**Kick-off: full-size bipedal humanoid robot**

Research labs and event hosts ask us for a robot of human size that walks among visitors, greets them, and takes and hands over light objects. The labs will also write their own motion software for it. We plan 100 a year. It is a premium product: function comes before cost, but nothing should be dear without a reason.

What it has to do:

- Stand between 1.5 and 1.85 m tall with straight legs, and pass a doorway 800 mm clear with its arms hanging.
- Weigh 55 kg with its battery.
- Have 28 driven body axes, and two five-fingered hands with six drives each.
- Hold 2 kg in each hand at arm's length. The fingertips must reach at least 700 mm from the shoulder.
- With both hands loaded, stand on one leg, and squat until the thighs are level and rise again.
- Run for an hour of mixed use on a 52 V battery, to suit the labs' chargers. The battery must be exchangeable while the robot hangs on its hoist.
- Hang on a two-hook hoist whenever it is off. When the hoist catches a fall, each hook pulls upward with up to 830 N.
- Lose power to every drive when someone presses a button on its body or a radio stop. The computers must keep running.
- Survive a power cut in a squat, and a landing on a stiff leg, without a broken knee.
- See people and the room around it, hear and speak.

It works indoors, in dry rooms, within reach of the public. Gears and pinch points need covering, and edges that a hand can reach must not cut.

We are a small machine-building shop with a few fitters. There is no money for steel moulds or casting tools, so the design must do without them.

The designer's answer:

**Where 28 axes go, and what they carry**

I give each leg six axes, each arm seven and the neck two, which makes 28. A waist axis would cost one arm its seventh, and with it the freedom to move the elbow while the hand stays still. The torso therefore stays rigid.

The links add up to 65 mm from sole to ankle, 346 for the shin, 284 for the thigh and 118 up to the hip roll axis. With torso and head the crown stands at 1,677 mm. The arms' centres are 576 mm apart and the elbow covers 100 wide, so the robot is 676 mm across.

I size the joints for about 60 kg, my estimate of the parts, and 4 kg in the hands. On one leg, with the thigh leaning 23 degrees, the knee sees 60 kg x 9.81 x 0.111 m = 65 N m. In a squat with level thighs each knee sees up to 56 kg x 9.81 x 0.284 m / 2 = 78 N m. Hip roll on one leg carries the trunk 87 mm and the other leg 174 mm off its axis, about 55 N m. Holding a straight leg out takes about 26 N m at hip pitch.

**Leg drives: three sizes, one layout**

Twelve drives a robot are 1,200 a year, enough to build our own round bought frameless motors and planetary gears. Complete bought actuators would save work, but our own cases let the links locate and clamp the drives directly. The shin's wall, for instance, nips the ankle drives' output bearings.

| Drive | Used at | Motor x ratio | Peak | Rated |
|---|---|---|---|---|
| 110 mm | hip roll, knee | 8.4 x 25 | 200 N m | 65 |
| 88 mm | hip yaw, hip pitch | 4.4 x 25 | 104 N m | 34 |
| 58 mm | ankle | 1.2 x 36 | 41 N m | 13 |

The peaks allow for gear losses. The drives' own boards hold hip roll to 180 N m and hip yaw to 100. At 2,800 rpm the larger two could turn at 672 deg/s, and I use 600. Each has a crossed-roller output bearing, two angle sensors and its driver board under the rear cap. Cases are turned from 7075.

**Keeping weight out of the lower leg**

The simple knee has its drive on the axis. That puts a 110 mm drum at the knee, and 1.4 kg of motor, gears and bearing 162 mm further from the hip. I place the drive 122 mm below the hip pitch axis instead. A 42 mm crank pulls an equal lever on the shin through a rod, so the ratio stays 1.

The drive's own board holds the rod to 7 kN. The rod is 7075, 16 x 10 mm at its waist, and steps 6 mm sideways past the crank. Direct load gives 44 MPa and the offset about 78 more, a quarter of the 500 or so at which 7075 yields. The step's inner corners are still drawn sharp, though: they need a radius and a fatigue sum before release. The 12 mm crank pin sees about 240 MPa, so crank and pin are one piece of 42CrMo4; its sharp root needs the same. The price is torque near the ends of travel: 7 kN x 42 mm x sin 15 = 76 N m with the knee straight or fully folded.

A drive on each ankle axis loses too. Pitch alone would need the 88 mm size. Two 58 mm drives in the shin work the foot through two rods: together they pitch it, against each other they roll it. At 32 mm of crank, 41 N m makes 1.3 kN a rod. Both rods on a 35 mm lever give up to 91 N m.

Push-off compresses these rods. The longer has 276 mm between its ball centres. A 9 mm bar of C45 buckles at pi² x 210,000 x 322 / 276² = 8.8 kN. Aluminium would need 12 mm for the same load. Steel also gives the M6 rod ends a steel thread, for about 0.1 kg a rod.

**Hips and knees that take a fall**

The hip roll drive sits behind the hip. Hung on its output alone, the leg would load one bearing with a moment at every step. A journal in front, in a spherical bearing on the pelvis plate, shares the load roughly equally. The yaw drive stands in the hip block and turns an arched fork, and the pitch drive lies between the fork's cheeks.

The thigh is two plates, since a closed billet would not let the drives in. A bridge with two M5 screws at each end ties the plates together below the knee drive. The knee turns on two needle bearings. Polyurethane pads stop it just past 150 degrees and half a degree past straight, so shin and thigh meet directly, and at the stop the rod has only the drive's own spinning parts to catch.

There are no brakes. Twelve would add mass, and a robot that is off hangs on its hoist. Among visitors, though, a stop or power cut in mid-step could drop 60 kg on someone, and brakes wouldn't keep it upright. There it must walk hooked to a hoist that travels with it, which costs the hosts an overhead rail or a rolling gantry. Looking down to one side, the head reaches out past the lifting eyes, so the straps' way beside it must still be checked.

**Arms, head and covers**

Here I buy hollow-shaft modules in four sizes. The loads are modest, and the cable can run through several of the joints. At arm's length 2 kg acts 667 mm from the shoulder, 13 N m. The arm's drives and hand add 9, which leaves 8 of the rated 30 for links and covers. Wrist roll is tight too, with about 4.3 N m of its rated 5. Arm links are milled 6061, except the elbow brackets in 7075.

The head is open. A lidar hangs under its top plate and looks out below the helmet. A depth camera sits in the brow and microphones lie above. The loudspeaker is behind slots in the chest.

Moulds are out, so the white and dark covers are printed in ABS, mostly 2.4 mm thick, then sanded and painted. The battery hood is folded from 2 mm aluminium, because the robot may fall on it. Structural links are milled from billet or plate. Sheet parts are cut by laser, and filed round by hand where a hand can reach them. Most milled pieces within reach that fit the tumbler are tumbled. Shins and thigh plates are too long for it and get a chamfer mill. Some inner lips of the shin are out of its reach and are filed round by hand.

**Power, stop and cables**

The pack holds 52 V x 9 Ah = 468 Wh. It plugs onto a dock low in the back. A contactor feeds all limbs and the neck, and the stop button and radio stop both open it; the computers are fed ahead of it. When the drives give back more than the pack can take, a chopper burns it in 4 ohms, 60² / 4 = 900 W. A thermal cut-out on that resistor drops the contactor if the chopper sticks on.

On each side the leads for hip pitch, knee and ankles leave the pelvis in a sleeve that bows out and back round the hip, with slack for roll and yaw. A thin lead passes the knee to the ankles. The arm lead winds on the shoulder bracket's round neck, and a clip keeps its pull off the plug.

**Building and servicing**

Drives are built and run in first, then shins, then thighs round their drives. Hips and legs go onto the pelvis, which already has the torso's side plates, and the pelvis plate closes over both front journals. Deck, head, electrics and covers follow, then the arms, which are built aside from the hand inward. With the robot hanging, four M4 screws free the hood and four more the battery. Shield and back cover are unscrewed through key holes in the dark flanks and shoulder pods.

**Check against the brief**

The CAD model below has no pinch covers and no second contactor yet, and its links and drive cases aren't lightened. All this must be settled before it is released, and so must the lifting eyes and the travelling hoist, with its way through doors and its straps' way past the head.

- Height: met, 1,677 mm. Doorway: met, 676 mm. Among visitors the hoist must get through as well: a rail stops at the lintel, and a gantry has to fit the 800 mm.
- Mass: missed. I estimate about 60 kg. 55 kg stays the specified figure, to be worked back to. The 5 kg, and what the pinch covers add, must come out of the milled links and drive cases, with their strength worked out again; if they can't give that much, would you accept 60 kg?
- Axes and hands: met, 28 and six drives each.
- Payload: within the wrist's rating by the sum above. For the shoulder it isn't shown: links and covers have to be weighed, and must stay within the 8 N m left. The hands' grip on 2 kg is to be tested. Reach: met, about 780 mm.
- One leg, loaded: hip roll is within its rating. The knee's 65 N m takes up its whole rating, so a long stand needs a straighter knee.
- Squat, loaded: at 135 degrees the knee has 147 N m for the 78 needed, but only for short spells. Time to overheating is to be tested.
- One hour: to be tested. It allows somewhat less than 468 W on average, as the pack is charged only to 57.4 V to leave room for what the drives give back.
- Battery exchange on the hoist: met, with a hex key.
- Hoist: not shown yet. 830 N puts 41 MPa in an M6 eye's thread, and 47 in the two M4 screws that hold the deck beside it, little against the 640 at which class 8.8 yields. But it bends the eye's 4 mm ring at about 830 x 7.5 / pi / 6.3 = 315 MPa, so we need an eye whose maker rates it for 830 N or more. The two hooks' 1,660 N is 2.8 times the estimated weight.
- Stop: provided for, to be tested on every robot. If the one contactor's contacts weld, however, the drives stay live; a second in series, with both monitored, isn't in the model yet.
- Power cut and stiff landing: the stops are there, to be tested once the blow on the pads and the spinning parts' pull on the rod are worked out.
- Sight, hearing and speech: fitted, to be tested in use.
- Gears: met, they run in closed cases. Pinch points: missed at the ankles, whose cranks and rods run open in front of the shin, and behind the knees, inside the elbows and in front of the hips, where the limbs fold. The ankles need a printed shell over cranks and rods with a gaiter down to the foot, and the folds need padded sleeves that keep fingers out. How much bend and cooling these cost has to be worked out: the squat takes 135 of the knee's 150 degrees and, with the shin leaning 45, all that the ankle has.
- Edges: provided for. The chamfer mill would leave square lips inside the shin, and the laser leaves sharp edges on the battery hood, on the covers of the hips' outer bearings and on the head's top plate, which a hand can reach up under the helmet. All are filed round by hand before anodising or painting, for a little more of the fitters' time.
- Moulds and casting tools: met, our own parts need none.
- Cost: not costed. Parts and fitters' hours, above all for 1,200 drives a year, have to be added up to show that our few fitters can build 100 robots.

Two more trade-offs remain. On one leg with loaded hands, the ankle can hold the weight at best to about 144 mm ahead of its axis, though the foot reaches some 20 mm further. And the rods rely on force limits. With the leg straight, a knee drive at its full 200 N m would put 200 / (0.042 x sin 15) = 18 kN into its rod, and in the corners of the ankle's range a drive at full torque could put an estimated 2.8 kN into a rod. As the labs will write their own motion software, these limits are locked into the drives' own boards, where it can't lift them.

design.py (build123d, millimetres) builds the pieces and their assembly, and ends with product, the parts list, where each made piece names the folder of its shop programs. Its other words: bodies: what moves as one, the first standing still; joins: how the copies of a body hold; joints: a tree, each at 0 in the pose drawn; loops: pins that close a linkage; couples: gears, screws, belts and cables; cables: drawn only; order: each copy with the way it comes from, and how far; show: about six seconds of the product at work; yearly: how many are made in a year; spec: the ratings, loads, sizes and flows of such a product; drives: what moves each axis; tools: tool points with their payload; balances: it walks, flies, swims or balances. Part 1 of 6:

FILE: design.py
"""Full-size bipedal humanoid: 28 body axes and two six-drive hands.

Each link is drawn for the left side with the limb hanging: x outward, y to the back, z up, origin on its joint.
"""
import functools
import math
from bisect import bisect
from dataclasses import dataclass
from itertools import accumulate

from build123d import *


# ---------------------------------------------------------------- skeleton
ANKLE_HEIGHT, SHIN, THIGH, HIP_DROP, HIP_X = 65, 346, 284, 118, 87
SHOULDER_X, SHOULDER_Z = 288, 488  # heights in the torso count from the hip roll axes
UPPER_ARM, ELBOW_AHEAD, FOREARM, WRIST_DROP, HAND_DROP = 284, 20, 214, 46, 33
NECK_BACK, NECK_RISE = 30, 50

LIMITS = {"hip roll": (-18, 38), "hip yaw": (-45, 45), "hip pitch": (-90, 115), "knee": (0, 150), "ankle pitch": (-20, 45), "ankle roll": (-15, 15),
          "shoulder pitch": (-90, 180), "shoulder roll": (-20, 120), "arm twist": (-90, 90), "elbow": (0, 150), "forearm twist": (-90, 90),
          "wrist roll": (-75, 40), "wrist pitch": (-40, 40), "neck yaw": (-80, 80), "neck pitch": (-25, 25),
          "finger": (0, 80), "thumb swing": (0, 90), "thumb bend": (0, 45)}
THIGH_LEAN, SHIN_LEAN = 23, 25
STANCE = {"hip pitch": THIGH_LEAN, "knee": THIGH_LEAN + SHIN_LEAN, "ankle pitch": SHIN_LEAN}
POSE = {1: {**STANCE, "shoulder pitch": -18, "elbow": 28, "thumb swing": 88, "thumb bend": 42, "finger": 2},
        -1: {**STANCE, "shoulder pitch": 76, "shoulder roll": -6, "arm twist": -11, "elbow": 96, "forearm twist": -62, "wrist pitch": -4, "thumb bend": 2, "finger": 5},
        0: {"neck yaw": 12}}

# ---------------------------------------------------------------- screws and fits
PITCH = {2.5: 0.45, 3: 0.5, 4: 0.7, 5: 0.8, 6: 1.0}  # ISO 261
CLEAR = {2.5: 2.9, 2.9: 3.4, 3: 3.4, 4: 4.5, 5: 5.5, 6: 6.6}  # ISO 273, medium
SINK = {2.5: 5.5, 2.9: 6.5, 3: 6.5, 4: 8, 5: 9.5, 6: 11}
LENGTHS = (4, 5, 6, 8, 10, 12, 14, 16, 18, 20, 22, 25, 30, 35, 40, 45, 50, 55, 60, 65)
TAPPING_LENGTHS, TAPPING_PILOT = (6.5, 9.5, 13, 16), 2.3
DRILL_POINT = 0.3  # of its diameter, at 118 degrees
LEAD_IN, SLIP, BOND = 0.5, 0.1, 0.06  # chamfer of a seat; play of a pilot and of a bonded seat
TIGHT, DRIVEN, SNUG, SEATED = 0.04, 0.03, 0.02, 0.01  # interference of a press fit, of a load pin and a dowel in reamed holes, and of a bearing ring (m5, N6)
BEARINGS = {"6800": (10, 19, 5, 12.9), "6802": (15, 24, 5, 17.9), "6805": (25, 37, 7, 28.8), "NA4903": (17, 30, 14, 22)}  # bore, outside, width, inner ring
FRAME_PIN, END_WASHER = (6, 20), (6.6, 22, 2)  # ISO 8735 pull dowel; ISO 7094 washer
LOCATING_PINS = {3: 8, 4: 10}  # ISO 8734, diameter: length; each stands half in either piece
DIAMOND_LAND, DIAMOND_UNDER = 0.2, 0.04  # a pair's second pin: its lands as a share of the diameter, and its head's undersize
X, Y, Z = Vector(1, 0, 0), Vector(0, 1, 0), Vector(0, 0, 1)
WAYS = {"x": X, "y": Y, "z": Z}
CUT, COMMON = Mode.SUBTRACT, Mode.INTERSECT


def sin(degrees):
    return math.sin(math.radians(degrees))


def cos(degrees):
    return math.cos(math.radians(degrees))


def spot(axis, level, u=0, v=0):
    """The point at that level along an axis; u and v are its other two coordinates in the order x, y, z."""
    return Vector({"x": (level, u, v), "y": (u, level, v), "z": (u, v, level)}[axis])


def spots(axis, level, places):
    return tuple(spot(axis, level, *p) for p in places)


def grid(us, vs):
    return [(u, v) for u in us for v in vs]


def both(size):
    return (-size, size)


def polar(d, angles):
    return [(d / 2 * cos(a), d / 2 * sin(a)) for a in angles]


def spaced(count, first=0):
    return tuple(first + 360 * k / count for k in range(count))


def facing(origin, out, across=None):
    """The place of a round unit: its z points along out, its x along across."""
    return Plane(Vector(origin), x_dir=across, z_dir=out).location


@dataclass(frozen=True)
class Bolts:
    """A set of screws. points lie on the joint face, way runs toward the heads, grip is the thickness clamped, reach the most thread engaged."""
    d: float
    points: tuple
    way: Vector
    grip: float
    reach: float = 0
    kind: str = "Cap screw"

    @property
    def length(self):
        return max(n for n in (TAPPING_LENGTHS if self.kind == "Tapping screw" else LENGTHS) if n <= self.grip + (self.reach or 2 * self.d) + 0.01)

    @property
    def name(self):
        return f"{self.kind} {'' if self.kind == 'Tapping screw' else 'M'}{self.d}x{self.length}"


@dataclass(frozen=True)
class Pins:
    """A round and a diamond locating pin. points lie on the joint face, way runs into the piece that they are pressed into."""
    d: float
    points: tuple
    way: Vector


# ---------------------------------------------------------------- drives
@dataclass(frozen=True)
class Drive:
    """A rotary drive on its own z axis: the mounting face is z = 0, the output stands OUTPUT_PROUD above it."""
    name: str
    d: float
    length: float
    spigot: float  # pilot of the case
    case_holes: tuple  # thread, circle, angles
    output_holes: tuple
    pilot: float  # pilot of the output
    dowel: float
    rated: float
    peak: float
    speed: float

    def points(self, seat, holes, z, pick=None):
        _, circle, angles = holes
        return tuple((seat * Pos(x, y, z)).position for x, y in polar(circle, pick or angles))

    def front_bolts(self, seat, grip, pick=None):
        return Bolts(self.case_holes[0], self.points(seat, self.case_holes, 0, pick), Plane(seat).z_dir, grip)

    def rear_bolts(self, seat, grip, pick=None):
        return Bolts(self.case_holes[0], self.points(seat, self.case_holes, -self.length, pick), -Plane(seat).z_dir, grip)

    def output_bolts(self, seat, grip):
        return Bolts(self.output_holes[0], self.points(seat, self.output_holes, OUTPUT_PROUD), Plane(seat).z_dir, grip)

    def rear_pins(self, seat):
        return Pins(self.dowel, self.points(seat, self.case_holes, -self.length, REAR_PIN_ANGLES), -Plane(seat).z_dir)


@dataclass(frozen=True)
class BoughtDrive(Drive):
    """A hollow-shaft servo module with gear, output bearing, two encoders and CAN driver"""
    hub: float
    hollow: float
    grams: float


@dataclass(frozen=True)
class LegDrive(Drive):
    """A frameless motor and a two-stage planetary gear in a case of the maker's own."""
    bore: float  # seat of ring gear and stator
    rollers: tuple  # crossed-roller bearing: bore, outside, width, static rating in kN
    seal: float  # bore of the shaft seal; without one the bearing is sealed, goes in from the front and is the case's pilot
    ring_gear: tuple  # inside, width
    sun: tuple  # pitch diameter, shank, and how far behind its shoulder the knurl begins and ends
    ratio: int
    stator: tuple  # inside, length
    rotor_bore: float
    bearing: str
    board: float
    lead_hole: float  # radius at which the motor's leads pass the end shield, behind the winding head and clear of the rotor
    cap_lap: float
    tie: tuple  # screws through the whole case: thread, circle, angles
    gland: float  # its thread
    side_gland: bool
    motor: str  # its current is the rms value
    grams: tuple  # crossed-roller bearing, gear set, stator, rotor

    @property
    def levels(self):
        """Depths under the mounting face at which rollers, their seat, gear, web, stator, end shield, board and cap begin."""
        lip, shoulder = (SEAL_LIP, 0) if self.seal else (-OUTPUT_PROUD, BEARING_SHOULDER)
        steps = (lip, self.rollers[2], shoulder, self.ring_gear[1], WEB + AIR, self.stator[1] + AIR, SHIELD_WEB + MAGNET_ROOM, BOARD_T)
        return dict(zip(("rollers", "seat", "gear", "web", "stator", "shield", "board", "cap"), (-round(s, 1) for s in accumulate(steps))))

    @property
    def lugs(self):
        """Places of the ring gear's lugs: on its rim, at even steps between the tie screws."""
        return polar(self.bore, spaced(max(len(self.tie[2]), 6)))


OUTPUT_PROUD, SPIGOT_PROUD, PILOT_PROUD, REAR_PIN_ANGLES = 2, 1.5, 3, (30, 150)
WEB, SHIELD_WEB, AIR, LEAD_ROOM, MAGNET_ROOM, BOARD_T, CASE_LAP, CAP_WALL, CAP_BOSS = 6.5, 5.7, 1, 3.5, 3.2, 1.6, 3, 2.5, (19, 3)
SHIELD_RIM, SHIELD_PILOT, ROTOR_FLOAT, WAVE_WASHER = 0.5, 3, 0.6, (0.25, 1.4)  # the washer's strip and its free height
SEAL_LIP, SEAL_W, SEAL_SECTION, SEAL_SQUEEZE, SUN_STEP, KNURL = 3, 4, 4, (0.7, 0.2), 0.5, 0.08
RING_LUG, CLAMP_GAP = (6, 10), 0.3  # diameter and length of a half-round lug; what stays open so that the tie screws bear on ring gear and bearing
SPIGOT_PLAY = 0.05  # off the motor case's spigot (f7), so that it always slides home on the ring gear
BEARING_SHIM, NIP = (45, 54.8, 0.3), 0.03  # DIN 988, picked to nip an ankle drive's output bearing by so much
BEARING_SHOULDER, FLANGE_D, FLANGE_SQUARE = 2, 72, 59  # of the ankle drive's gear case
ENCODER_SHAFT, ENCODER_BUSH, ENCODER_MAGNET, ENCODER_DISC = 3, (6, 4), (5, 4.5, 2), (30, 1.6)  # diameter and length, and the magnet's socket
DISC_GAP, MAGNET_GAP, BUSH_DEPTH, ENCODER_GRIP = 1.3, 1.9, 10, 8  # from the board, whose sensors stand 0.9 high
GLANDS, GLAND_THREAD, GLAND_FLAT = {12: (1.5, 15, 17, 7), 8: (1.25, 11, 14, 5)}, 5, 0.8  # thread: pitch, across flats, height, cable
# Holes for phases, supply, bus and the winding's thermistor, by board
DRIVER_WIRES = {68: (2.4, ((-8.6, 17.5), (3.4, 17.5), (15.4, 17.5), (23.5, 13.5), (23.5, 7.5))), 45: (1.1, ((-13, 11.5), (-6, 17), (11, 13.5), (15, 10), (17, 6.5)))}
DRIVER_SIGNALS = {68: (0.7, ((8.5, 27.5), (10.5, 27.5), (8.5, 25.5), (10.5, 25.5)), ((-8.5, 27.5), (-10.5, 27.5))), 45: (0.7, ((6, 18.5), (8, 17.5)), ((-9.5, 17.5), (-11.2, 16.4)))}
MOTOR_LEADS = {68: (2.4, 27, 11, 10), 45: (1.5, 18.5, 6.5, 5.5)}  # a PTFE lead of 2.5 or 0.6 mm2; radius at which all pass the board, the hole in the end shield and the notch in the board
BOARD_PIN, BOARD_PIN_IN = (2, 8), 3  # clocks the driver board; how far in from its rim
GAP_PAD, GAP_PAD_T = {68: (33, 64, 15), 45: (31.5, 42.5, 20)}, MAGNET_ROOM + 0.3  # under the bridges: inside, outside, and from which angle
PLUG, PLUG_IN = (11, 16, 6), 4  # XT30 (2+2)
REAR_PLUG, REAR_PLUG_IN = (10, 5, 9), 3  # beside the hollow shaft of a bought drive
GROMMETS = {12: 4, 14: 8, 16: 4, 18: 5}  # hole: length
LARGE = LegDrive("Large", 110, 88, 86, (5, 101, spaced(8, 22.5)), (5, 44, tuple(a for a in spaced(12) if a % 180 != 90)), 16, 5, 65, 200, 600,
                 92, (60, 90, 13, 24), 70, (80, 22), (16, 8, 11, 19), 25, (66, 22), 56, "6802", 68, 38.5, 4, (3, 101, spaced(8, 22.5)), 12, True, "52 V 8.4 Nm peak 40 A 2800 rpm", (300, 600, 400, 120))
MEDIUM = LegDrive("Medium", 88, 77, 66, (4, 80, spaced(6)), (5, 36, spaced(6)), 16, 4, 34, 104, 600,
                  72, (45, 70, 10, 11.3), 50, (62, 19), (12, 8, 11, 18), 25, (50, 18), 42, "6802", 68, 27, 1, (3, 80, spaced(6, 30)), 12, False, "52 V 4.4 Nm peak 22 A 2800 rpm", (160, 340, 230, 65))
SMALL = LegDrive("Small", 58, 69, 55, (3, 64, spaced(4, 45)), (4, 22, spaced(6)), 6, 3, 13, 41, 480,
                 46, (30, 55, 10, 8.4), 0, (39, 19), (8, 6, 9, 15), 36, (30, 14), 24, "6800", 45, 18.5, 1, (2.5, 52, spaced(3, 30)), 8, True, "52 V 1.2 Nm peak 8 A 3800 rpm", (120, 145, 85, 15))
SHOULDER = BoughtDrive("Shoulder", 88, 56, 64, (4, 78, spaced(6)), (4, 40, spaced(6)), 18, 4, 30, 75, 300, 56, 14, 860)
ELBOW = BoughtDrive("Elbow", 72, 64, 52, (4, 62, spaced(6)), (4, 34, spaced(6)), 18, 4, 17, 50, 300, 46, 14, 690)
FOREARM_DRIVE = BoughtDrive("Forearm", 52, 46, 38, (3, 44, spaced(4, 45)), (3, 26, spaced(4, 45)), 16, 3, 5, 14, 360, 33, 12, 290)
WRIST = BoughtDrive("Wrist", 42, 42, 30, (3, 35, spaced(4, 45)), (3, 20, spaced(4, 45)), 10, 2, 5, 13, 360, 27, 7, 200)

# ---------------------------------------------------------------- hip
BLOCK_HALF, BLOCK_WALL, BLOCK_FRONT, BLOCK_BACK, BLOCK_BOTTOM, BLOCK_TOP = 56, 8, -52, 59, -32, 31
FRAME_HALF_DEPTH, PELVIS_T = 62, 10
ROLL_SEAT = facing((0, FRAME_HALF_DEPTH + PELVIS_T, 0), -Y, X)
YAW_SEAT = facing((0, 0, BLOCK_BOTTOM + BLOCK_WALL), -Z, X)
ROLL_MOUNT_BOLTS = LARGE.front_bolts(ROLL_SEAT, 4.5)
ROLL_OUTPUT_BOLTS = LARGE.output_bolts(ROLL_SEAT, FRAME_HALF_DEPTH + PELVIS_T - OUTPUT_PROUD - BLOCK_BACK + BLOCK_WALL)
YAW_MOUNT_BOLTS = MEDIUM.front_bolts(YAW_SEAT, 3.5)
YAW_OUTPUT_BOLTS = MEDIUM.output_bolts(YAW_SEAT, 16)
BLOCK_FRONT_BOLTS = Bolts(4, spots("y", BLOCK_FRONT, grid(both(BLOCK_HALF - BLOCK_WALL / 2), (-18, 16))), -Y, 3.5)
BLOCK_FRONT_PINS = Pins(4, spots("y", BLOCK_FRONT, grid(both(BLOCK_HALF - BLOCK_WALL / 2), (-1,))), Y)  # they put the front journal on the roll axis
FORK_HALF, CHEEK_T, CHEEK_R, BRIDGE_HALF, BRIDGE_TOP, ARCH_TOP, ARCH_FOOT = 48, 10, 40, 28, -34, -53, -67
CHEEK_PINS = grid(both(9), (-49,))  # they take the pitch torque into the bridge
CHEEK_BOLTS = {s: Bolts(5, spots("x", s * FORK_HALF, grid(both(18), (-42, -56))), X * s, 4.5) for s in (1, -1)}
CHEEK_COVER = (20, 64, 2)  # inside, outside, thickness
CHEEK_COVER_BOLTS = Bolts(3, spots("x", FORK_HALF + CHEEK_T, [(u, v - HIP_DROP) for u, v in polar(56, spaced(6, 30))]), X, CHEEK_COVER[2])

# ---------------------------------------------------------------- thigh and knee
THIGH_HALF, THIGH_INSIDE, KNEE_HALF, KNEE_INSIDE, TAPER_FROM = 46, 35, 41, 27, -190
THIGH_HEAD_R, THIGH_BELLY_R, KNEE_R, WAIST, WAIST_R, KNEE_DRIVE_Z, KNEE_DRIVE_X = 45, 60, 26, (50, -56), 20, -122, 10
THIGH_CORNER, GUARD_T, GUARD_TOP, GUARD_END, WINDOW_R, GUARD_TIP_LEAN = (-44, -220, 10), 2.4, -60, -221, 6, 26
KNEE_CRANK, CRANK_START, CRANK_T, ROD_T, ROD_PIN, ROD_EYE, EYE_R, SADDLE_SPAN = 42, 15, 8.5, 10, 12, 14, 11, 80
CRANK_PIN_L = CRANK_T + ROD_T + 1
KNEE_ROD = THIGH + KNEE_DRIVE_Z
PITCH_SEAT = facing((-39, 0, 0), -X, Y)
KNEE_SEAT = facing((KNEE_DRIVE_X, 0, KNEE_DRIVE_Z), -X, -Y)
PITCH_MOUNT_BOLTS = MEDIUM.front_bolts(PITCH_SEAT, 2.8)
PITCH_OUTPUT_BOLTS = MEDIUM.output_bolts(Pos(0, 0, -HIP_DROP) * PITCH_SEAT, 11.5)
KNEE_MOUNT_BOLTS = LARGE.front_bolts(KNEE_SEAT, KNEE_DRIVE_X + THIGH_HALF - 6, (112.5, 157.5, 202.5, 247.5))
SADDLE_PINS, SADDLE_HALF = (100, spaced(4, 45)), (KNEE_DRIVE_X + THIGH_INSIDE) / 2  # the two at the back take the knee's torque from gear case to saddle to plate
SADDLE_PIN_PLACES = [(u, v) for u, v in polar(*SADDLE_PINS) if u > 0]
CRANK_SEAT = facing((KNEE_DRIVE_X, 0, 0), -X, -Y)
CRANK_BOLTS = LARGE.output_bolts(CRANK_SEAT, CRANK_T - 5.2)
CRANK_FACE = KNEE_DRIVE_X - OUTPUT_PROUD
CRANK_PIN_BOLTS = Bolts(6, (Vector(CRANK_FACE - CRANK_PIN_L, 0, KNEE_CRANK),), -X, END_WASHER[2], 8, "Button screw")
POST_D, POST_PLACES = 12, grid(both(20), (WAIST[1],))
POST_BOLTS = {s: Bolts(5, spots("x", s * THIGH_INSIDE, POST_PLACES), X * s, 5.5, 10.5) for s in (1, -1)}
KNEE_BRIDGE_R, KNEE_BRIDGE_PLACES = 6.5, grid((8,), (-187, -203))  # between the rod, the knee drive and the folded shin's drives
KNEE_BRIDGE_BOLTS = {s: Bolts(5, spots("x", s * THIGH_INSIDE, KNEE_BRIDGE_PLACES), X * s, 4.5) for s in (1, -1)}
GUARD_BOLTS = {s: Bolts(2.9, spots("x", s * THIGH_INSIDE, ((-47, -182), (-45, -212))), X * s, 5.5, 8, "Tapping screw") for s in (1, -1)}
KNEE_BEARING, KNEE_PIN_GRIP, THRUST_WASHER = "NA4903", 12, (22, 38, 0.95)
KNEE_BEARING_FACE = KNEE_INSIDE + BEARINGS[KNEE_BEARING][2]
SHIN_SHOULDER, KNEE_PAD, KNEE_LUG = 45, (-62, -44, 4), 12  # slope of the shin's front under the knee; a pad's from, to and thickness
FOLD_STOP, STRAIGHT_STOP = LIMITS["knee"][1] + 0.1, LIMITS["knee"][0] - 0.5 - SHIN_SHOULDER  # angles at which the shin's back and its shoulder meet their pads
DRUM_COVER = (THIGH_INSIDE - 0.3, 6, 75, 150)  # half width, height, from and to which angle

# ---------------------------------------------------------------- shin, ankle and foot
SHIN_HALF, SHIN_HEAD_HALF, SHIN_HEAD_R, LEVER_HALF, SHIN_FRONT, SHIN_BACK, SHIN_WALL = 33, 26, 24, 13, -52, 2, 6
ANKLE_DRIVE_Z, ANKLE_FORK, ANKLE_R, ANKLE_SLOT_TOP = (-80, -141), (12.5, 20.5), 13, 35
ANKLE_SEATS = (facing((0, SHIN_FRONT + SHIN_WALL, ANKLE_DRIVE_Z[0]), -Y, X), facing((0, SHIN_FRONT + SHIN_WALL, ANKLE_DRIVE_Z[1]), -Y, -X))
SHIM_SEAT = OUTPUT_PROUD + BEARING_SHIM[2] - NIP
ANKLE_MOUNT_BOLTS = [SMALL.front_bolts(s, 2.8) for s in ANKLE_SEATS]
ANKLE_CRANK, ANKLE_CRANK_T, ANKLE_CRANK_PAD, ANKLE_HUB, ANKLE_RODS = 32, 12, 23, 34, (276, 216)  # rods between their ball centres
BALL_SEAT = (13, 3)  # hardened cone between a ball and the crank's pad
ANKLE_CRANK_BOLTS = SMALL.output_bolts(Pos(0, 0, -OUTPUT_PROUD), 7.5)
BALL_D, BALL_W, BALL_NECK, ROD_END_D, ROD_END_W, ROD_END_L, ROD_END_FREE, ROD_D, JAM_NUT_H = 12.7, 12, 8.4, 20, 6, 36, 22, 9, 3.2  # M6 male rod ends, ISO 12240-4
FOOT_SHAFT_AT, FOOT_SHAFT_D, FOOT_SHAFT_HALF = (-32, -14), 10, 23
CROSS_HALF, POST_T, POST_R, BRACKET_HALF, BRACKET_BASE, ROLL_PIN, PITCH_PIN = 18, 10, 9, 15, -32, 8, 10
ROLL_WASHER = (8.2, 16, 1)  # takes the rods' thrust along the roll axis, from the cross into a post
ROLL_END_PLAY = 0.3  # of the cross between its two washers
ANKLE_STOP, STOP_SLEEVE = LIMITS["ankle pitch"][1] + 1, (14, 18)  # the angle at which the bracket's front post meets the sleeve
ANKLE_STOP_AT = (Pos(0, 0, -SHIN) * Rot(-ANKLE_STOP, 0, 0) * Pos(0, -CROSS_HALF - POST_T / 2, POST_R + STOP_SLEEVE[0] / 2)).position
SOLE_T, FOOT_RIM, TOE, HEEL, FOOT_HALF = 5, 19, -165, 75, 50
FOOT_BOLTS = Bolts(5, spots("z", BRACKET_BASE, grid(both(8), both(CROSS_HALF + POST_T / 2))), -Z, 20)
KNEE_PIN_BOLTS = {s: Bolts(6, (spot("x", s * KNEE_BEARING_FACE),), X * s, END_WASHER[2], 10, "Button screw") for s in (1, -1)}

# ---------------------------------------------------------------- pelvis and torso frame
SIDE_IN, SIDE_OUT, CARRIER_Z, CARRIER_H, CARRIER_FLOOR = 107, 115, 82, 44, 5
SIDE_MID = (SIDE_IN + SIDE_OUT) / 2
DECK_Z, DECK_T, DECK_HALF, BULKHEAD_T, BULKHEAD_HALF, BULKHEAD_TOP, PELVIS_TOP, TAB_H = 562, 10, 42, 3, 116.5, 502, 167, 20
BULKHEAD_OUT, DECK_TOP = FRAME_HALF_DEPTH + BULKHEAD_T, DECK_Z + DECK_T
CARRIER_ROWS = (CARRIER_Z + 8, CARRIER_Z + CARRIER_H - 8)
ROLL_TAB_PINS = spots("y", FRAME_HALF_DEPTH, grid((0,), CARRIER_ROWS))  # they take the roll torque into the carrier
HIP_BEARING, HIP_BALL = (17, 30, 14, 10), 25  # GE 17 C, ISO 12240-1: bore, outside, widths of inner and outer ring; its sphere
HIP_BEARING_Y, TONGUE_R, TONGUE_LIP = -62.5, 18, 1.5  # its centre, and the tongue's eye with the lip ahead of the outer ring
TONGUE_FACE, TONGUE_BACK, HIP_SHOULDER = HIP_BEARING_Y - HIP_BEARING[3] / 2 - TONGUE_LIP, HIP_BEARING_Y + HIP_BEARING[3] / 2, HIP_BEARING_Y + HIP_BEARING[2] / 2
ROLL_TAB_BOLTS = Bolts(5, spots("y", FRAME_HALF_DEPTH, grid(both(11), CARRIER_ROWS)), Y, PELVIS_T)
SIDE_BOLTS = Bolts(5, spots("x", SIDE_IN, grid(both(FRAME_HALF_DEPTH - PELVIS_T / 2), (CARRIER_Z + CARRIER_H / 2,))), X, SIDE_OUT - SIDE_IN)
PELVIS_POCKET = 6  # depth of the truss's pockets; the M5 heads sit level with their floors, since two counterbores open into them
PELVIS_BOLTS = Bolts(5, spots("y", -FRAME_HALF_DEPTH, grid((-88, -45, 45, 88), CARRIER_ROWS[:1]) + grid(both(88), CARRIER_ROWS[1:])), -Y, PELVIS_T - PELVIS_POCKET)
CARRIER_LIP_HALF, CARRIER_LIP_Z = 52, 60  # of the carrier's front wall, behind the pelvis plate's lower edge
PELVIS_FOOT_BOLTS = Bolts(4, spots("y", -FRAME_HALF_DEPTH, grid([22 * k for k in range(-2, 3)], (CARRIER_LIP_Z + 6,))), -Y, 5.5, 9)
SIDE_PINS = Pins(4, spots("x", SIDE_IN, grid(both(FRAME_HALF_DEPTH - PELVIS_T / 2), CARRIER_ROWS[:1])), -X)
PELVIS_PINS = Pins(4, spots("y", -FRAME_HALF_DEPTH, grid(both(88), (CARRIER_Z + CARRIER_H / 2,))), Y)
PELVIS_EDGE_BOLTS = Bolts(4, spots("y", -FRAME_HALF_DEPTH, grid((SIDE_MID,), (114, 136, 147, 158))), -Y, PELVIS_T)
FRONT_BULKHEAD_BOLTS = Bolts(4, spots("y", -FRAME_HALF_DEPTH, grid((SIDE_MID,), (185, 340, 490))), -Y, BULKHEAD_T, 7, "Button screw")
REAR_BULKHEAD_BOLTS = Bolts(4, spots("y", FRAME_HALF_DEPTH, grid((SIDE_MID,), (230, 360, 490))), Y, BULKHEAD_T, 7, "Button screw")
BATTERY_SIZE, BATTERY_Z, BATTERY_EAR, BATTERY_GAP = (200, 78, 180), 228, 4, 3
DOCK_Z, DOCK_NOSE, MAIN_SWITCH, CHARGE_SOCKET = 304, (40, 12, 12), (30, 290), (-30, 290)
BATTERY_BOLTS = Bolts(4, spots("y", FRAME_HALF_DEPTH, grid((SIDE_MID,), (160, 296))), Y, BULKHEAD_T + BATTERY_EAR, 9)
DECK_BOLTS = Bolts(4, spots("z", DECK_Z, grid((SIDE_MID,), both(28))), Z, 5.5, 9)
EYE_X, EYE_POST, EYE_RING, EYE_WIRE = 109, 24, 19, 4
POWER_BOARD, POWER_BOARD_Z, STANDOFF_H = (150, 110), 345, 8
POWER_BOARD_HOLES = grid(both(POWER_BOARD[0] / 2 - 6), both(POWER_BOARD[1] / 2 - 6))
JUNCTION_BOARD, JUNCTION_AT, JUNCTION_PLUG_H = (44, 112), (83, 228), 16  # one for each leg, on the rear bulkhead
JUNCTION_HOLES = grid(both(JUNCTION_BOARD[0] / 2 - 5), both(JUNCTION_BOARD[1] / 2 - 6))
JUNCTION_ROWS = {name: 42 - 14 * k for k, name in enumerate(("trunk", "roll", "yaw", "pitch", "knee", "fuse", "ankles"))}
FAN, FAN_T, FAN_HOLES, FAN_PLACES, STOP_Z, STOP_PAD = 60, 15, 50, grid(both(58), (462,)), 392, 114
FAN_BOLTS = Bolts(3, spots("y", BULKHEAD_OUT, [(u + k, v + k) for u, v in FAN_PLACES for k in both(FAN_HOLES / 2)]), -Y, BULKHEAD_T, 7, "Button screw")
SPEAKER_Z, ARM_LEAD, STOP_LEAD, BRAKE_LEAD, LEG_PLUG_X, ARM_PLUG_Z = 527, (24, 416), (-82, 418), (25, 386), 46, 380
BRAKE_WIRES = (1.7, [(BRAKE_LEAD[0] + u, BRAKE_LEAD[1] - POWER_BOARD_Z) for u in (-3, 3)])  # holes in the power board


@dataclass(frozen=True)
class Unit:
    """A boxed unit on a plate: size across its face and height, its place, and the screws that come through the plate."""
    size: tuple
    seat: Location
    holes: tuple
    plate: float
    thread: float = 3

    @property
    def bolts(self):
        return Bolts(self.thread, tuple((self.seat * Pos(*h)).position for h in self.holes), -Plane(self.seat).z_dir, self.plate, kind="Button screw")


UNITS = {"Motion computer": Unit((117, 112, 38), facing((0, FRAME_HALF_DEPTH, 225), -Y, X), grid(both(47), both(45)), BULKHEAD_T),
         "Vision computer": Unit((103, 90, 35), facing((0, FRAME_HALF_DEPTH, 365), -Y, X), grid(both(43), both(29)), BULKHEAD_T),
         "Network switch": Unit((36, 80, 22), facing((82, FRAME_HALF_DEPTH, 365), -Y, X), grid((0,), both(30)), BULKHEAD_T),
         "Stop receiver": Unit((36, 60, 20), facing((-82, FRAME_HALF_DEPTH, 365), -Y, X), grid((0,), both(22)), BULKHEAD_T),
         "Converter": Unit((130, 70, 26), facing((0, -FRAME_HALF_DEPTH, 445), Y, X), grid(both(56), (0,)), BULKHEAD_T),
         "Contactor": Unit((66, 42, 44), facing((0, -FRAME_HALF_DEPTH, 205), Y, X), grid(both(25), (0,)), BULKHEAD_T, 4),
         "Brake resistor": Unit((88, 47, 24), facing((0, -FRAME_HALF_DEPTH, 345), Y, X), grid(both(17.5), both(18.5)), BULKHEAD_T, 4),
         "Loudspeaker": Unit((100, 32, 16), facing((0, -BULKHEAD_OUT, SPEAKER_Z), -Y, X), grid(both(44), (0,)), BULKHEAD_T),
         "Inertial unit": Unit((46, 40, 16), facing((0, 0, CARRIER_Z + CARRIER_FLOOR), Z, X), grid(both(17), (0,)), CARRIER_FLOOR),
         "Battery dock": Unit((72, 20, 16), facing((0, FRAME_HALF_DEPTH, DOCK_Z), -Y, X), grid(both(30), (0,)), BULKHEAD_T)}
REAR_UNITS, FRONT_UNITS = ("Motion computer", "Vision computer", "Network switch", "Stop receiver", "Battery dock"), ("Converter", "Contactor", "Brake resistor", "Loudspeaker")
CUT_OUT, CUT_OUT_TAB, CUT_OUT_HOLES = (16, 11, 0.8), (6.3, 16), grid(both(12), (0,))  # KSD301 pattern: diameter, height and flange; a tab's width and reach
CUT_OUT_SEAT = UNITS["Brake resistor"].seat * Pos(0, 0, UNITS["Brake resistor"].size[2])
CUT_OUT_BOLTS = Bolts(3, tuple((CUT_OUT_SEAT * Pos(*h)).position for h in CUT_OUT_HOLES), Y, CUT_OUT[2], kind="Button screw")


@dataclass(frozen=True)
class Clamp:
    """A cable clamp on a plate: the cable runs along the seat's x, height above the plate; its screw comes through the plate."""
    d: float
    height: float
    seat: Location
    grip: float

    @property
    def bolts(self):
        return Bolts(4, (self.seat.position,), -Plane(self.seat).z_dir, self.grip, 5, "Button screw")

    def point(self, along=0.0):
        return (self.seat * Pos(along, 0, self.height)).position


LOOM_CLAMP = Clamp(18, 25, facing((SIDE_OUT, -14, 96), X, -Z), SIDE_OUT - SIDE_IN)
ARM_CLAMP = Clamp(6, 9, facing((SIDE_IN, -44, 404), -X, -Z), SIDE_OUT - SIDE_IN)
ROLL_CLAMP = Clamp(8, 20, facing((33, FRAME_HALF_DEPTH - PELVIS_T, 112), -Y, -Z), PELVIS_T)
YAW_CLAMP = Clamp(7, 40, facing((SIDE_IN, 4, 176), -X, (0, sin(40), -cos(40))), SIDE_OUT - SIDE_IN)  # it aims the lead back, so that its slack always bows that way
YAW_WINDOW, YAW_SLOT = (24, 44), (-8, 30, 134)  # way for that lead as the hip rolls: the carrier's window from x and its half depth; the side plate's slot from y, to y, up to z
THIGH_CLAMP = Clamp(6, 9, facing((-THIGH_INSIDE, -12, -176), X, -Z), 8)

# ---------------------------------------------------------------- torso covers: rows of z, half width, front, back, fullness
WALL, SEAM, BOSS_D = 2.4, 0.6, 9.6
TORSO_ROWS = ((110, 146, -99, 100, 3), (180, 152, -111, 104, 3), (260, 159, -121, 108, 3), (340, 164, -127, 110, 3), (420, 165, -127, 110, 3), (470, 167, -120, 108, 3),
              (520, 169, -103, 99, 3), (550, 163, -89, 87, 3), (577, 141, -69, 70, 3), (593, 118, -52, 54, 3), (600, 100, -38, 40, 3))
SHIELD_EDGE = ((62, 136, 24), (78, 208), (102, 297, 300), (131, 390, 250), (137, 470, 200), (137, 620))
APRON_EDGE = ((73, 123, 22), (97, 182), (124, 252, 200), (144, 293))
BIB_EDGE, BIB_PROUD, SHIELD_PARTING = ((84, 456, 36), (98, 520, 200), (111, 620)), 1.2, -26
SHIELD_TILT = Rot(-27, 0, 0)  # as it stands in the printer
NECK_OPENING, BACK_COVER_FOOT, POD_Z, POD_END, POD_R, POD_HOLE = 146, 334, 424, 185, 55, 66
APRON_WALL, KEY_HOLE, FLANK_SIDE = 6, 7, 165
POD_TIPS, FLANK_TIPS = (-98, 79), (-113, 78.5)  # feather edges are cut back
GRILLE_ROWS, GRILLE_CELL, GRILLE_SLOT, CHEST_SLOT = (11, 12, 11), 11.5, (4.6, 1.6), (72, 9, 443)  # a honeycomb of slots, by its cells in each row
STRAP_DIMPLE = (130, -51, 574, 5)  # centre and radius of the ball that leaves it
SHIELD_BOLTS = Bolts(3, spots("x", SIDE_OUT, grid((-54,), (380, 450))), X, 4)
BACK_BOLTS = Bolts(3, spots("x", SIDE_OUT, grid((54,), (380, 450))), X, 4)
POD_BOLTS = Bolts(3, spots("x", SIDE_OUT, grid(both(26), (545,)) + grid(both(44), (433,))), X, 4)
FLANK_BOLTS = Bolts(3, spots("x", SIDE_OUT, ((-30, 350), (30, 350), (0, 400))), X, 4)
HIP_GUARD_Y, HIP_GUARD_Z, HIP_GUARD_X, HIP_GUARD_HALF = 30, (112, 289), (125, 162), 72
HIP_GUARD_BOLTS = Bolts(3, spots("x", SIDE_OUT, grid((HIP_GUARD_Y,), (150, 258))), X, 4)
BATTERY_COVER_Z, BATTERY_COVER_BACK, HOOD_T, HOOD_FRONTS = (132, 333), 152, 2, (BULKHEAD_OUT + 1, 88)  # its bends have the sheet's thickness for a radius; how far its floor and its roof reach
BATTERY_COVER_BOLTS = Bolts(4, spots("x", SIDE_OUT, grid((54,), (200, 265))), X, HOOD_T)
COLLAR_D, COLLAR_H = 76, 50
COLLAR_BOLTS = Bolts(3, spots("z", DECK_TOP, grid(both(54), (0,))), Z, WALL, kind="Button screw")
BADGE, BADGE_TOP, BADGE_Y, BADGE_SLOT, BADGE_RING, RIBBON = (78, 120, 1.5), 292, -132, 5, (14, 1.2), (12, 1)
RIBBON_JOIN, CLIP_Z, CLIP_EYE = 368, (310, 324), 6

# ---------------------------------------------------------------- arm
SHOULDER_PITCH_SEAT = facing((SIDE_OUT + SHOULDER.length - SHOULDER_X, 0, 0), X, Z)
SHOULDER_PITCH_BOLTS = SHOULDER.rear_bolts(Pos(SHOULDER_X, 0, SHOULDER_Z) * SHOULDER_PITCH_SEAT, SIDE_OUT - SIDE_IN)
SHOULDER_PITCH_PINS = SHOULDER.rear_pins(Pos(SHOULDER_X, 0, SHOULDER_Z) * SHOULDER_PITCH_SEAT)
SHOULDER_FLANGE_T, SHOULDER_WEB, SHOULDER_NECK_R, SHOULDER_PLATE, SHOULDER_HALF = 39, 8, 28, (22, 30), 33
SHOULDER_OUTPUT_BOLTS = SHOULDER.output_bolts(SHOULDER_PITCH_SEAT, SHOULDER_FLANGE_T)
ARM_PLUG_SEAT = facing((-95, 2 - SHOULDER_HALF, 8), -Y, X)
ARM_CLIP_SEAT, P_CLIP = facing((-96.5, -6, -SHOULDER_NECK_R), -Z, X), (6, 7, 0.8, 8)  # under the bracket's neck; for which lead, its width and strip, and from the lead to its screw
ARM_CLIP_BOLTS = Bolts(3, ((ARM_CLIP_SEAT * Pos(P_CLIP[3], 0, 0)).position,), -Z, 2 * P_CLIP[2], 5, "Button screw")
SHOULDER_ROLL_SEAT = facing((0, SHOULDER_PLATE[1], 0), -Y, X)
SHOULDER_ROLL_BOLTS = SHOULDER.front_bolts(SHOULDER_ROLL_SEAT, 3.8)
LINK_PLATE, LINK_R, LINK_FOOT, LINK_FOOT_HALF = (10, 20), 26, (-56, -46), 37
LINK_BOLTS = SHOULDER.output_bolts(SHOULDER_ROLL_SEAT, 18)
TWIST_SEAT = facing((0, 0, LINK_FOOT[0] - ELBOW.length), -Z, X)
TWIST_BOLTS, TWIST_PINS = ELBOW.rear_bolts(TWIST_SEAT, 10, (0, 60, 120, 180)), ELBOW.rear_pins(TWIST_SEAT)
UPPER_TOP, UPPER_HALF, UPPER_WALL, UPPER_FLANGE, UPPER_DEPTHS, UPPER_PAD = LINK_FOOT[0] - ELBOW.length - OUTPUT_PROUD, 29, 3.5, 10, (28, 22), 37
UPPER_BOLTS = ELBOW.output_bolts(TWIST_SEAT, UPPER_FLANGE)
ELBOW_AT = Pos(0, -ELBOW_AHEAD, -UPPER_ARM)
ELBOW_SEAT = facing((UPPER_HALF, 0, 0), X, Y)
ELBOW_BOLTS = ELBOW.front_bolts(ELBOW_AT * ELBOW_SEAT, 3.8)
ELBOW_CHEEK, ELBOW_SHELF, ELBOW_SHELF_HALF = (38, 46), (-48, -40), 44
ELBOW_OUTPUT_BOLTS = ELBOW.output_bolts(ELBOW_SEAT, 10.5)
FOREARM_SEAT = facing((0, 0, ELBOW_SHELF[0] - FOREARM_DRIVE.length), -Z, X)
FOREARM_BOLTS = FOREARM_DRIVE.rear_bolts(Pos(0, ELBOW_AHEAD, 0) * FOREARM_SEAT, 8)
FOREARM_PINS, PLUG_WAY = FOREARM_DRIVE.rear_pins(Pos(0, ELBOW_AHEAD, 0) * FOREARM_SEAT), 28  # the hole for its rear plug and hollow shaft
FOREARM_TOP, FOREARM_FLANGE, FOREARM_HALF, FOREARM_PLATE = ELBOW_SHELF[0] - FOREARM_DRIVE.length - OUTPUT_PROUD, 29, 19, 7
FOREARM_OUTPUT_BOLTS = FOREARM_DRIVE.output_bolts(FOREARM_SEAT, FOREARM_FLANGE)
WRIST_FACE, WRIST_R, WRIST_FLOOR = WRIST.length / 2, 24, 5
WRIST_OUT = WRIST_FACE + OUTPUT_PROUD
FOREARM_BACK, HAND_PLUG = -18, (10, 14, 4, -16.5)  # the plug's diameter, height and thread length, and its level on the palm
UNITS["Hand converter"] = Unit((26, 32, 12), facing((0, FOREARM_BACK, -150), Y, X), grid((0,), both(11)), WRIST_OUT + FOREARM_PLATE + FOREARM_BACK)
WRIST_ROLL_SEAT = facing((0, -WRIST_FACE, 0), -Y, X)
WRIST_PITCH_SEAT = facing((WRIST_FACE, 0, 0), X, Y)
WRIST_ROLL_BOLTS = WRIST.rear_bolts(WRIST_ROLL_SEAT, WRIST_FLOOR)
WRIST_PITCH_BOLTS = WRIST.rear_bolts(Pos(0, 0, -WRIST_DROP) * WRIST_PITCH_SEAT, WRIST_FLOOR)
WRIST_ROLL_OUTPUT_BOLTS = WRIST.output_bolts(Pos(0, 0, -FOREARM) * WRIST_ROLL_SEAT, 3.8)
HAND_CHEEK, HAND_FLANGE, HAND_ROOT_D, HAND_ROOT_H, HAND_HOLES = 7, 6, 50, 24, polar(36, spaced(4, 45))
WRIST_PITCH_OUTPUT_BOLTS = WRIST.output_bolts(WRIST_PITCH_SEAT, 3.8)
HAND_BOLTS = Bolts(3, spots("z", -HAND_DROP, HAND_HOLES), Z, 2.8)
HAND_CHEEK_HALF, WRIST_WING = 16, ((30, -16), (22, -18, 2), (21, -26, 4), (5, -37, 2), (20, -51, 8), (30, -46))  # the cap's wings from the front
WRIST_CAP_BOLTS = [Bolts(3, (Vector(WRIST_OUT + HAND_CHEEK / 2, s * HAND_CHEEK_HALF, -23),), Y * s, 3, 5, "Button screw") for s in (1, -1)]

# Arm covers: rows of z, half width, front, back, fullness.
ARM_SEAM, ARM_CUFF, FOREARM_SEAM, SHOULDER_CAP_D, SHOULDER_CAP_FACE = -89, -162, -112, 70, -49
SHOULDER_ROWS = ((ARM_SEAM, 43, -44, 44, 2.5), (-55, 43, -45, 44, 2.7), (-20, 45, -47, 44, 3.4), (45, 45, -47, 44, 4))
UPPER_ROWS = ((ARM_CUFF, 45, -44, 44, 2.6), (-130, 45, -45, 45, 2.6), (ARM_SEAM - SEAM, 43, -44, 44, 2.5))
SHROUD_ROWS = ((-232, 37, -29, 30, 6), (-200, 39, -34, 36, 4), (ARM_CUFF - SEAM, 44, -42, 43, 2.7))
ELBOW_ROWS = ((FOREARM_SEAM, 37, -17, 57, 2.2), (-80, 41, -20, 58, 2.4), (-48, 48, -30, 57, 3.8), (-20, 50, -38, 50, 6), (38, 50, -38, 38, 7))
FOREARM_ROWS = ((-FOREARM - 28, 28, -38, 38, 4.5), (-200, 29, -38, 38, 4.2), (-170, 34, -38, 38, 3.1), (-140, 37, -38, 38, 2.5), (FOREARM_SEAM - SEAM, 37, -37, 37, 2.3))
SHOULDER_SPLIT, UPPER_SPLIT, ELBOW_SPLIT, FOREARM_SPLIT = 19, 12, 22, 10
ELBOW_SCOOP = ((-27, -82), (-16, -66), (-11, -39))  # y and z of its floor, in which the upper arm lies when folded
ELBOW_ARCH, ELBOW_BEVEL = (24, -26, 18), (45, 58)  # the arch's corner; its bevel opens from which y to which


def side_bolts(half, y, z, grip=3):
    return [Bolts(3, (Vector(s * half, y, z),), X * s, grip, 5, "Button screw") for s in (1, -1)]


def back_bolts(y, places, way=Y, reach=5):
    return [Bolts(3, spots("y", y, places), way, 3, reach, "Button screw")]


COVER_BOLTS = {"Shoulder cover": side_bolts(LINK_FOOT_HALF, -8, sum(LINK_FOOT) / 2),
               "Shoulder back cover": back_bolts(LINK_FOOT_HALF - 4, grid(both(12), (sum(LINK_FOOT) / 2,))),
               "Upper arm front cover": side_bolts(UPPER_HALF, 0, UPPER_TOP - UPPER_FLANGE / 2),
               "Upper arm back cover": back_bolts(UPPER_DEPTHS[0], grid(both(14), (-148,)), Y, UPPER_WALL),
               "Front elbow shroud": back_bolts(-UPPER_DEPTHS[1], grid(both(12), (-215,)), -Y, UPPER_WALL),
               "Back elbow shroud": back_bolts(UPPER_DEPTHS[1], grid(both(12), (-215,)), Y, UPPER_WALL),
               "Elbow front cover": side_bolts(ELBOW_SHELF_HALF, 10, sum(ELBOW_SHELF) / 2),
               "Elbow back cover": back_bolts(ELBOW_AHEAD + 27, grid(both(7), (sum(ELBOW_SHELF) / 2,))),
               "Forearm front cover": side_bolts(FOREARM_HALF, 0, FOREARM_SEAM - 7),
               "Forearm back cover": back_bolts(FOREARM_HALF, grid(both(14), (FOREARM_SEAM - 7,)))}

# ---------------------------------------------------------------- hand: origin on its flange, palm toward -x
PALM_ROWS = ((-128, 39, 2, 22, 3.2), (-108, 41, -2, 25, 3.2), (-80, 41, -10, 27, 3), (-52, 39, -20, 27, 2.8), (-36, 35, -25, 27, 2.5), (2 - HAND_ROOT_H, 29, -27, 27, 2.3))
KNUCKLE_X, KNUCKLES, KNUCKLE_R, FINGER_W = 12, {"index": (-30, -121), "middle": (-10, -126), "ring": (10, -122), "little": (29, -111)}, 8, 14
MIDDLE_JOINT, TIP_KINK, FINGER_EAR, FINGER_PIN = Vector(1, 0, -38), 14, (6.5, 2.5), 3  # an ear's radius, and half the width over a pair
FINGER_LINK, LINK_PIN, LINK_ARM = (1.8, 1), 1.6, Vector(3.8, 0, -3.2)  # half its depth and width; its pin in the palm from the knuckle, and mirrored in the tip
TIP_ARM = Vector(-LINK_ARM.X, 0, LINK_ARM.Z)
FINGER_LINK_L = (MIDDLE_JOINT + TIP_ARM - LINK_ARM).length
PALM_RIBS, THUMB_FOLDS = [-76 - 6 * k for k in range(6)], [-3 - 4 * k for k in range(4)]
FINGER_DRIVE, PAYLOAD = {"rated": 0.6, "peak": 0.9, "speed": 100, "brake": False}, 2
HAND_PLUG_SEAT = facing((1 - HAND_ROOT_D / 2, 0, HAND_PLUG[3]), -X)
THUMB_AXIS, THUMB_ARM, THUMB_R, THUMB_OUT = (-6, -25, -45), 36, 16, 46

# ---------------------------------------------------------------- neck and head: origin of the head on its pitch axis
NECK_SEAT = facing((0, 0, FOREARM_DRIVE.length), Z, X)
NECK_BOLTS = FOREARM_DRIVE.rear_bolts(Pos(0, 0, DECK_TOP) * NECK_SEAT, DECK_T)
NECK_PINS = FOREARM_DRIVE.rear_pins(Pos(0, 0, DECK_TOP) * NECK_SEAT)
NECK_FOOT, NECK_CHEEK, STRUT_X, STRUT_TOP, STRUT_BACK, STRUT_HALF, HEAD_PLATE_T = 8, 8, (43, 56), 143, 13, 10, 5
NECK_OUTPUT_BOLTS = FOREARM_DRIVE.output_bolts(Pos(0, 0, -OUTPUT_PROUD), NECK_FOOT)
NOD_AT = Pos(0, NECK_BACK, NECK_RISE)
NOD_SEAT = facing((FOREARM_DRIVE.length / 2, 0, 0), X, Y)
NOD_CASE = NOD_SEAT * Rot(0, 0, 90)
NOD_BOLTS, NOD_PINS = FOREARM_DRIVE.rear_bolts(NOD_AT * NOD_CASE, NECK_CHEEK), FOREARM_DRIVE.rear_pins(NOD_AT * NOD_CASE)
NOD_OUTPUT_BOLTS = FOREARM_DRIVE.output_bolts(NOD_SEAT, 19)
STRUT_BOLTS = {s: Bolts(3, spots("z", STRUT_TOP, grid((s * sum(STRUT_X) / 2,), (STRUT_BACK - 5, STRUT_BACK + 5))), Z, HEAD_PLATE_T, 7, "Button screw") for s in (1, -1)}
HEAD_ROWS = ((-38, 57, -123, -12, 2.2), (34, 68, -127, 18, 2.3), (68, 77, -130, 45, 2.3), (118, 84, -128, 62, 2.3), (194, 82, -123, 60, 2.3))
CHIN_R, CROWN_R, HELMET_FOOT, RIM_WALL = 46, 62, 105, 6

TEMPLE, TEMPLE_PROUD = ((-102, -20), (-95, -12), (-84, 38, 150), (-70, 88, 60), (-44, 112, 20), (-8, 130, 10), (-40, 162, 30), (-82, 160, 8), (-95, 118, 80), (-92, 83, 150), (-96, 38, 150)), 2  # a panel from each temple to the jaw
FACE_OPENING = (57, -23, 78, 136)  # half width, bottom, widest, top
FACE_BEVEL = ((10, 135), (-14, 85))  # how much wider the opening is, how far ahead
HELMET_BOLTS = Bolts(2.9, spots("z", STRUT_TOP + HEAD_PLATE_T, grid(both(40), (-72, -12))), -Z, HEAD_PLATE_T, 8, "Tapping screw")
UNITS |= {"Lidar": Unit((65, 65, 38), facing((0, -NECK_BACK, STRUT_TOP), -Z, X), grid(both(24), both(18)), HEAD_PLATE_T),
          "Depth camera": Unit((90, 25, 35), facing((0, -92, STRUT_TOP), -Z, X), grid(both(22), (0,)), HEAD_PLATE_T),
          "Microphone array": Unit((56, 18, 7), facing((0, 16, STRUT_TOP + HEAD_PLATE_T), Z, X), grid(both(20), (0,)), HEAD_PLATE_T)}
HEAD_UNITS = ("Lidar", "Depth camera", "Microphone array")


# ================================================================ sketches and features
def disc(d, *places):
    with BuildSketch() as s:
        with Locations(*(places or [(0, 0)])):
            Circle(d / 2)
    return s.sketch


def outline(*corners):
    """A polygon; a third number rounds that corner."""
    points = [Vector(c[0], c[1]) for c in corners]
    with BuildSketch() as s:
        with BuildLine():
            ends = []
            for c, here, before, after in zip(corners, points, points[-1:] + points, points[1:] + points):
                r, a, b = (*c, 0)[2], (before - here).normalized(), (after - here).normalized()
                half = a.get_angle(b) / 2
                back = r * cos(half) / sin(half)
                ends.append((here + a * back, here + b * back))
                if back > 1e-6:
                    ThreePointArc(ends[-1][0], here + (a + b).normalized() * (r / sin(half) - r), ends[-1][1])
            for (_, start), (end, _) in zip(ends, ends[1:] + ends):
                if (end - start).length > 1e-6:
                    Line(start, end)
        make_face()
    return s.sketch


def oblong(u0, u1, v0, v1, r=0):
    return outline((u0, v0, r), (u1, v0, r), (u1, v1, r), (u0, v1, r))


def mirrored(half):
    """The corners of a symmetric outline from those of its right half, bottom to top."""
    return [*half, *[(-c[0], *c[1:]) for c in reversed(half) if c[0]]]


def belt(*circles):
    """The outline of a belt drawn anticlockwise round circles (u, v, r); a negative radius is a hollow, 0 a corner."""
    runs = []
    for (u0, v0, r0), (u1, v1, r1) in zip(circles, circles[1:] + circles[:1]):
        a = math.atan2(v1 - v0, u1 - u0) - math.acos((r0 - r1) / math.hypot(u1 - u0, v1 - v0))
        runs.append((a, (u0 + r0 * math.cos(a), v0 + r0 * math.sin(a)), (u1 + r1 * math.cos(a), v1 + r1 * math.sin(a))))
    with BuildSketch() as s:
        with BuildLine():
            for (u, v, r), before, after in zip(circles, runs[-1:] + runs, runs):
                Line(after[1], after[2])
                if r:
                    middle = before[0] + ((after[0] - before[0]) % math.tau - math.tau * (r < 0)) / 2
                    ThreePointArc(before[2], (u + r * math.cos(middle), v + r * math.sin(middle)), after[1])
        make_face()
    return s.sketch


def slab(sketch, axis, a, b, mode=Mode.ADD):
    """Extrudes a sketch along an axis from level a to level b."""
    plane = {"x": Plane.YZ.offset(a), "y": Plane.XZ.offset(-a), "z": Plane.XY.offset(a)}[axis]
    return extrude([face.moved(plane.location) for face in sketch.faces()], b - a, dir=WAYS[axis], mode=mode)


def turned(*corners, mode=Mode.ADD):
    """Revolves a profile of (diameter, z) about z; a third number chamfers that corner."""
    with BuildSketch(Plane.XZ) as s:
        Polygon(*[(c[0] / 2, c[1]) for c in corners], align=None)
        for c in corners:
            if len(c) > 2:
                chamfer(s.vertices().sort_by_distance((c[0] / 2, c[1], 0))[0], c[2])
    return revolve(s.sketch.faces(), Axis.Z, mode=mode)


def pegs(points, way, d, start, end, mode=Mode.ADD):
    """Cylinders along way, from start to end as measured from each point."""
    with Locations(*[facing(Vector(p) + way * start, way) for p in points]):
        Cylinder(d / 2, end - start, align=(Align.CENTER, Align.CENTER, Align.MIN), mode=mode)


def holes(points, way, d, start, end):
    pegs(points, way, d, start, end, CUT)


def seat_bore(point, way, d, depth):
    """A bore with its lead-in, from a face at point inward along way."""
    holes([point], way, d, 0, depth)
    with Locations(facing(point, way)):
        Cone(d / 2 + LEAD_IN, d / 2, LEAD_IN, align=(Align.CENTER, Align.CENTER, Align.MIN), mode=CUT)


def clearance(bolts, sink=0.0, under=0.0):
    """Clearance holes, counterbored from the heads' seat outward by sink."""
    holes(bolts.points, bolts.way, CLEAR[bolts.d], -under, bolts.grip)
    if sink:
        holes(bolts.points, bolts.way, SINK[bolts.d], bolts.grip, bolts.grip + sink)


def tap(points, way, d, depth, through=False):
    holes(points, way, d, 0, depth)
    if not through:
        holes(points, way, d - PITCH[d], 0, depth + math.ceil(4 * PITCH[d]) / 2 + 0.5)


def tapped(bolts, through=0.0):
    """The tapped holes of a set of screws: blind, or through a wall of that thickness."""
    tap(bolts.points, -bolts.way, bolts.d, through or math.ceil(bolts.length - bolts.grip + 1.5 * PITCH[bolts.d] + 0.3), bool(through))


def pin_seats(pins, through=0.0):
    """Reamed holes that locating pins are pressed into: blind, or through a plate of that thickness."""
    holes(pins.points, pins.way, pins.d - SNUG, 0, through or LOCATING_PINS[pins.d] / 2)


def pin_holes(pins, through=0.0):
    """Reamed holes that go over locating pins."""
    holes(pins.points, -pins.way, pins.d + SNUG, 0, through or LOCATING_PINS[pins.d] / 2 + 1)


def journal(point, way, d, length):
    """A bearing's journal with its lead-in, from a shoulder at point outward along way."""
    pegs([point], way, d, 0, length - LEAD_IN)
    with Locations(facing(Vector(point) + way * (length - LEAD_IN), way)):
        Cone(d / 2, d / 2 - LEAD_IN, LEAD_IN, align=(Align.CENTER, Align.CENTER, Align.MIN))


def output_face(drive, seat, bolts, thickness, sink=0.0):
    """What a link needs on a drive's output: the bolt circle, the pilot bore and two dowel holes, which on a leg are reamed."""
    clearance(bolts, sink)
    seat_bore((seat * Pos(0, 0, OUTPUT_PROUD)).position, bolts.way, drive.pilot + SLIP, thickness)
    holes(drive.points(seat, drive.output_holes, OUTPUT_PROUD, both(90)), bolts.way, drive.dowel + (SNUG if isinstance(drive, LegDrive) else SLIP), 0, PILOT_PROUD + 1)


def case_face(drive, seat, bolts, thickness):
    """What a plate needs on a drive's front: the pilot bore and sunk screws."""
    seat_bore(seat.position, bolts.way, drive.spigot + SLIP, thickness)
    clearance(bolts, thickness - bolts.grip)


def reflected(piece):
    with BuildPart() as p:
        add(piece)
        mirror(about=Plane.YZ, mode=Mode.REPLACE)
    return p.part
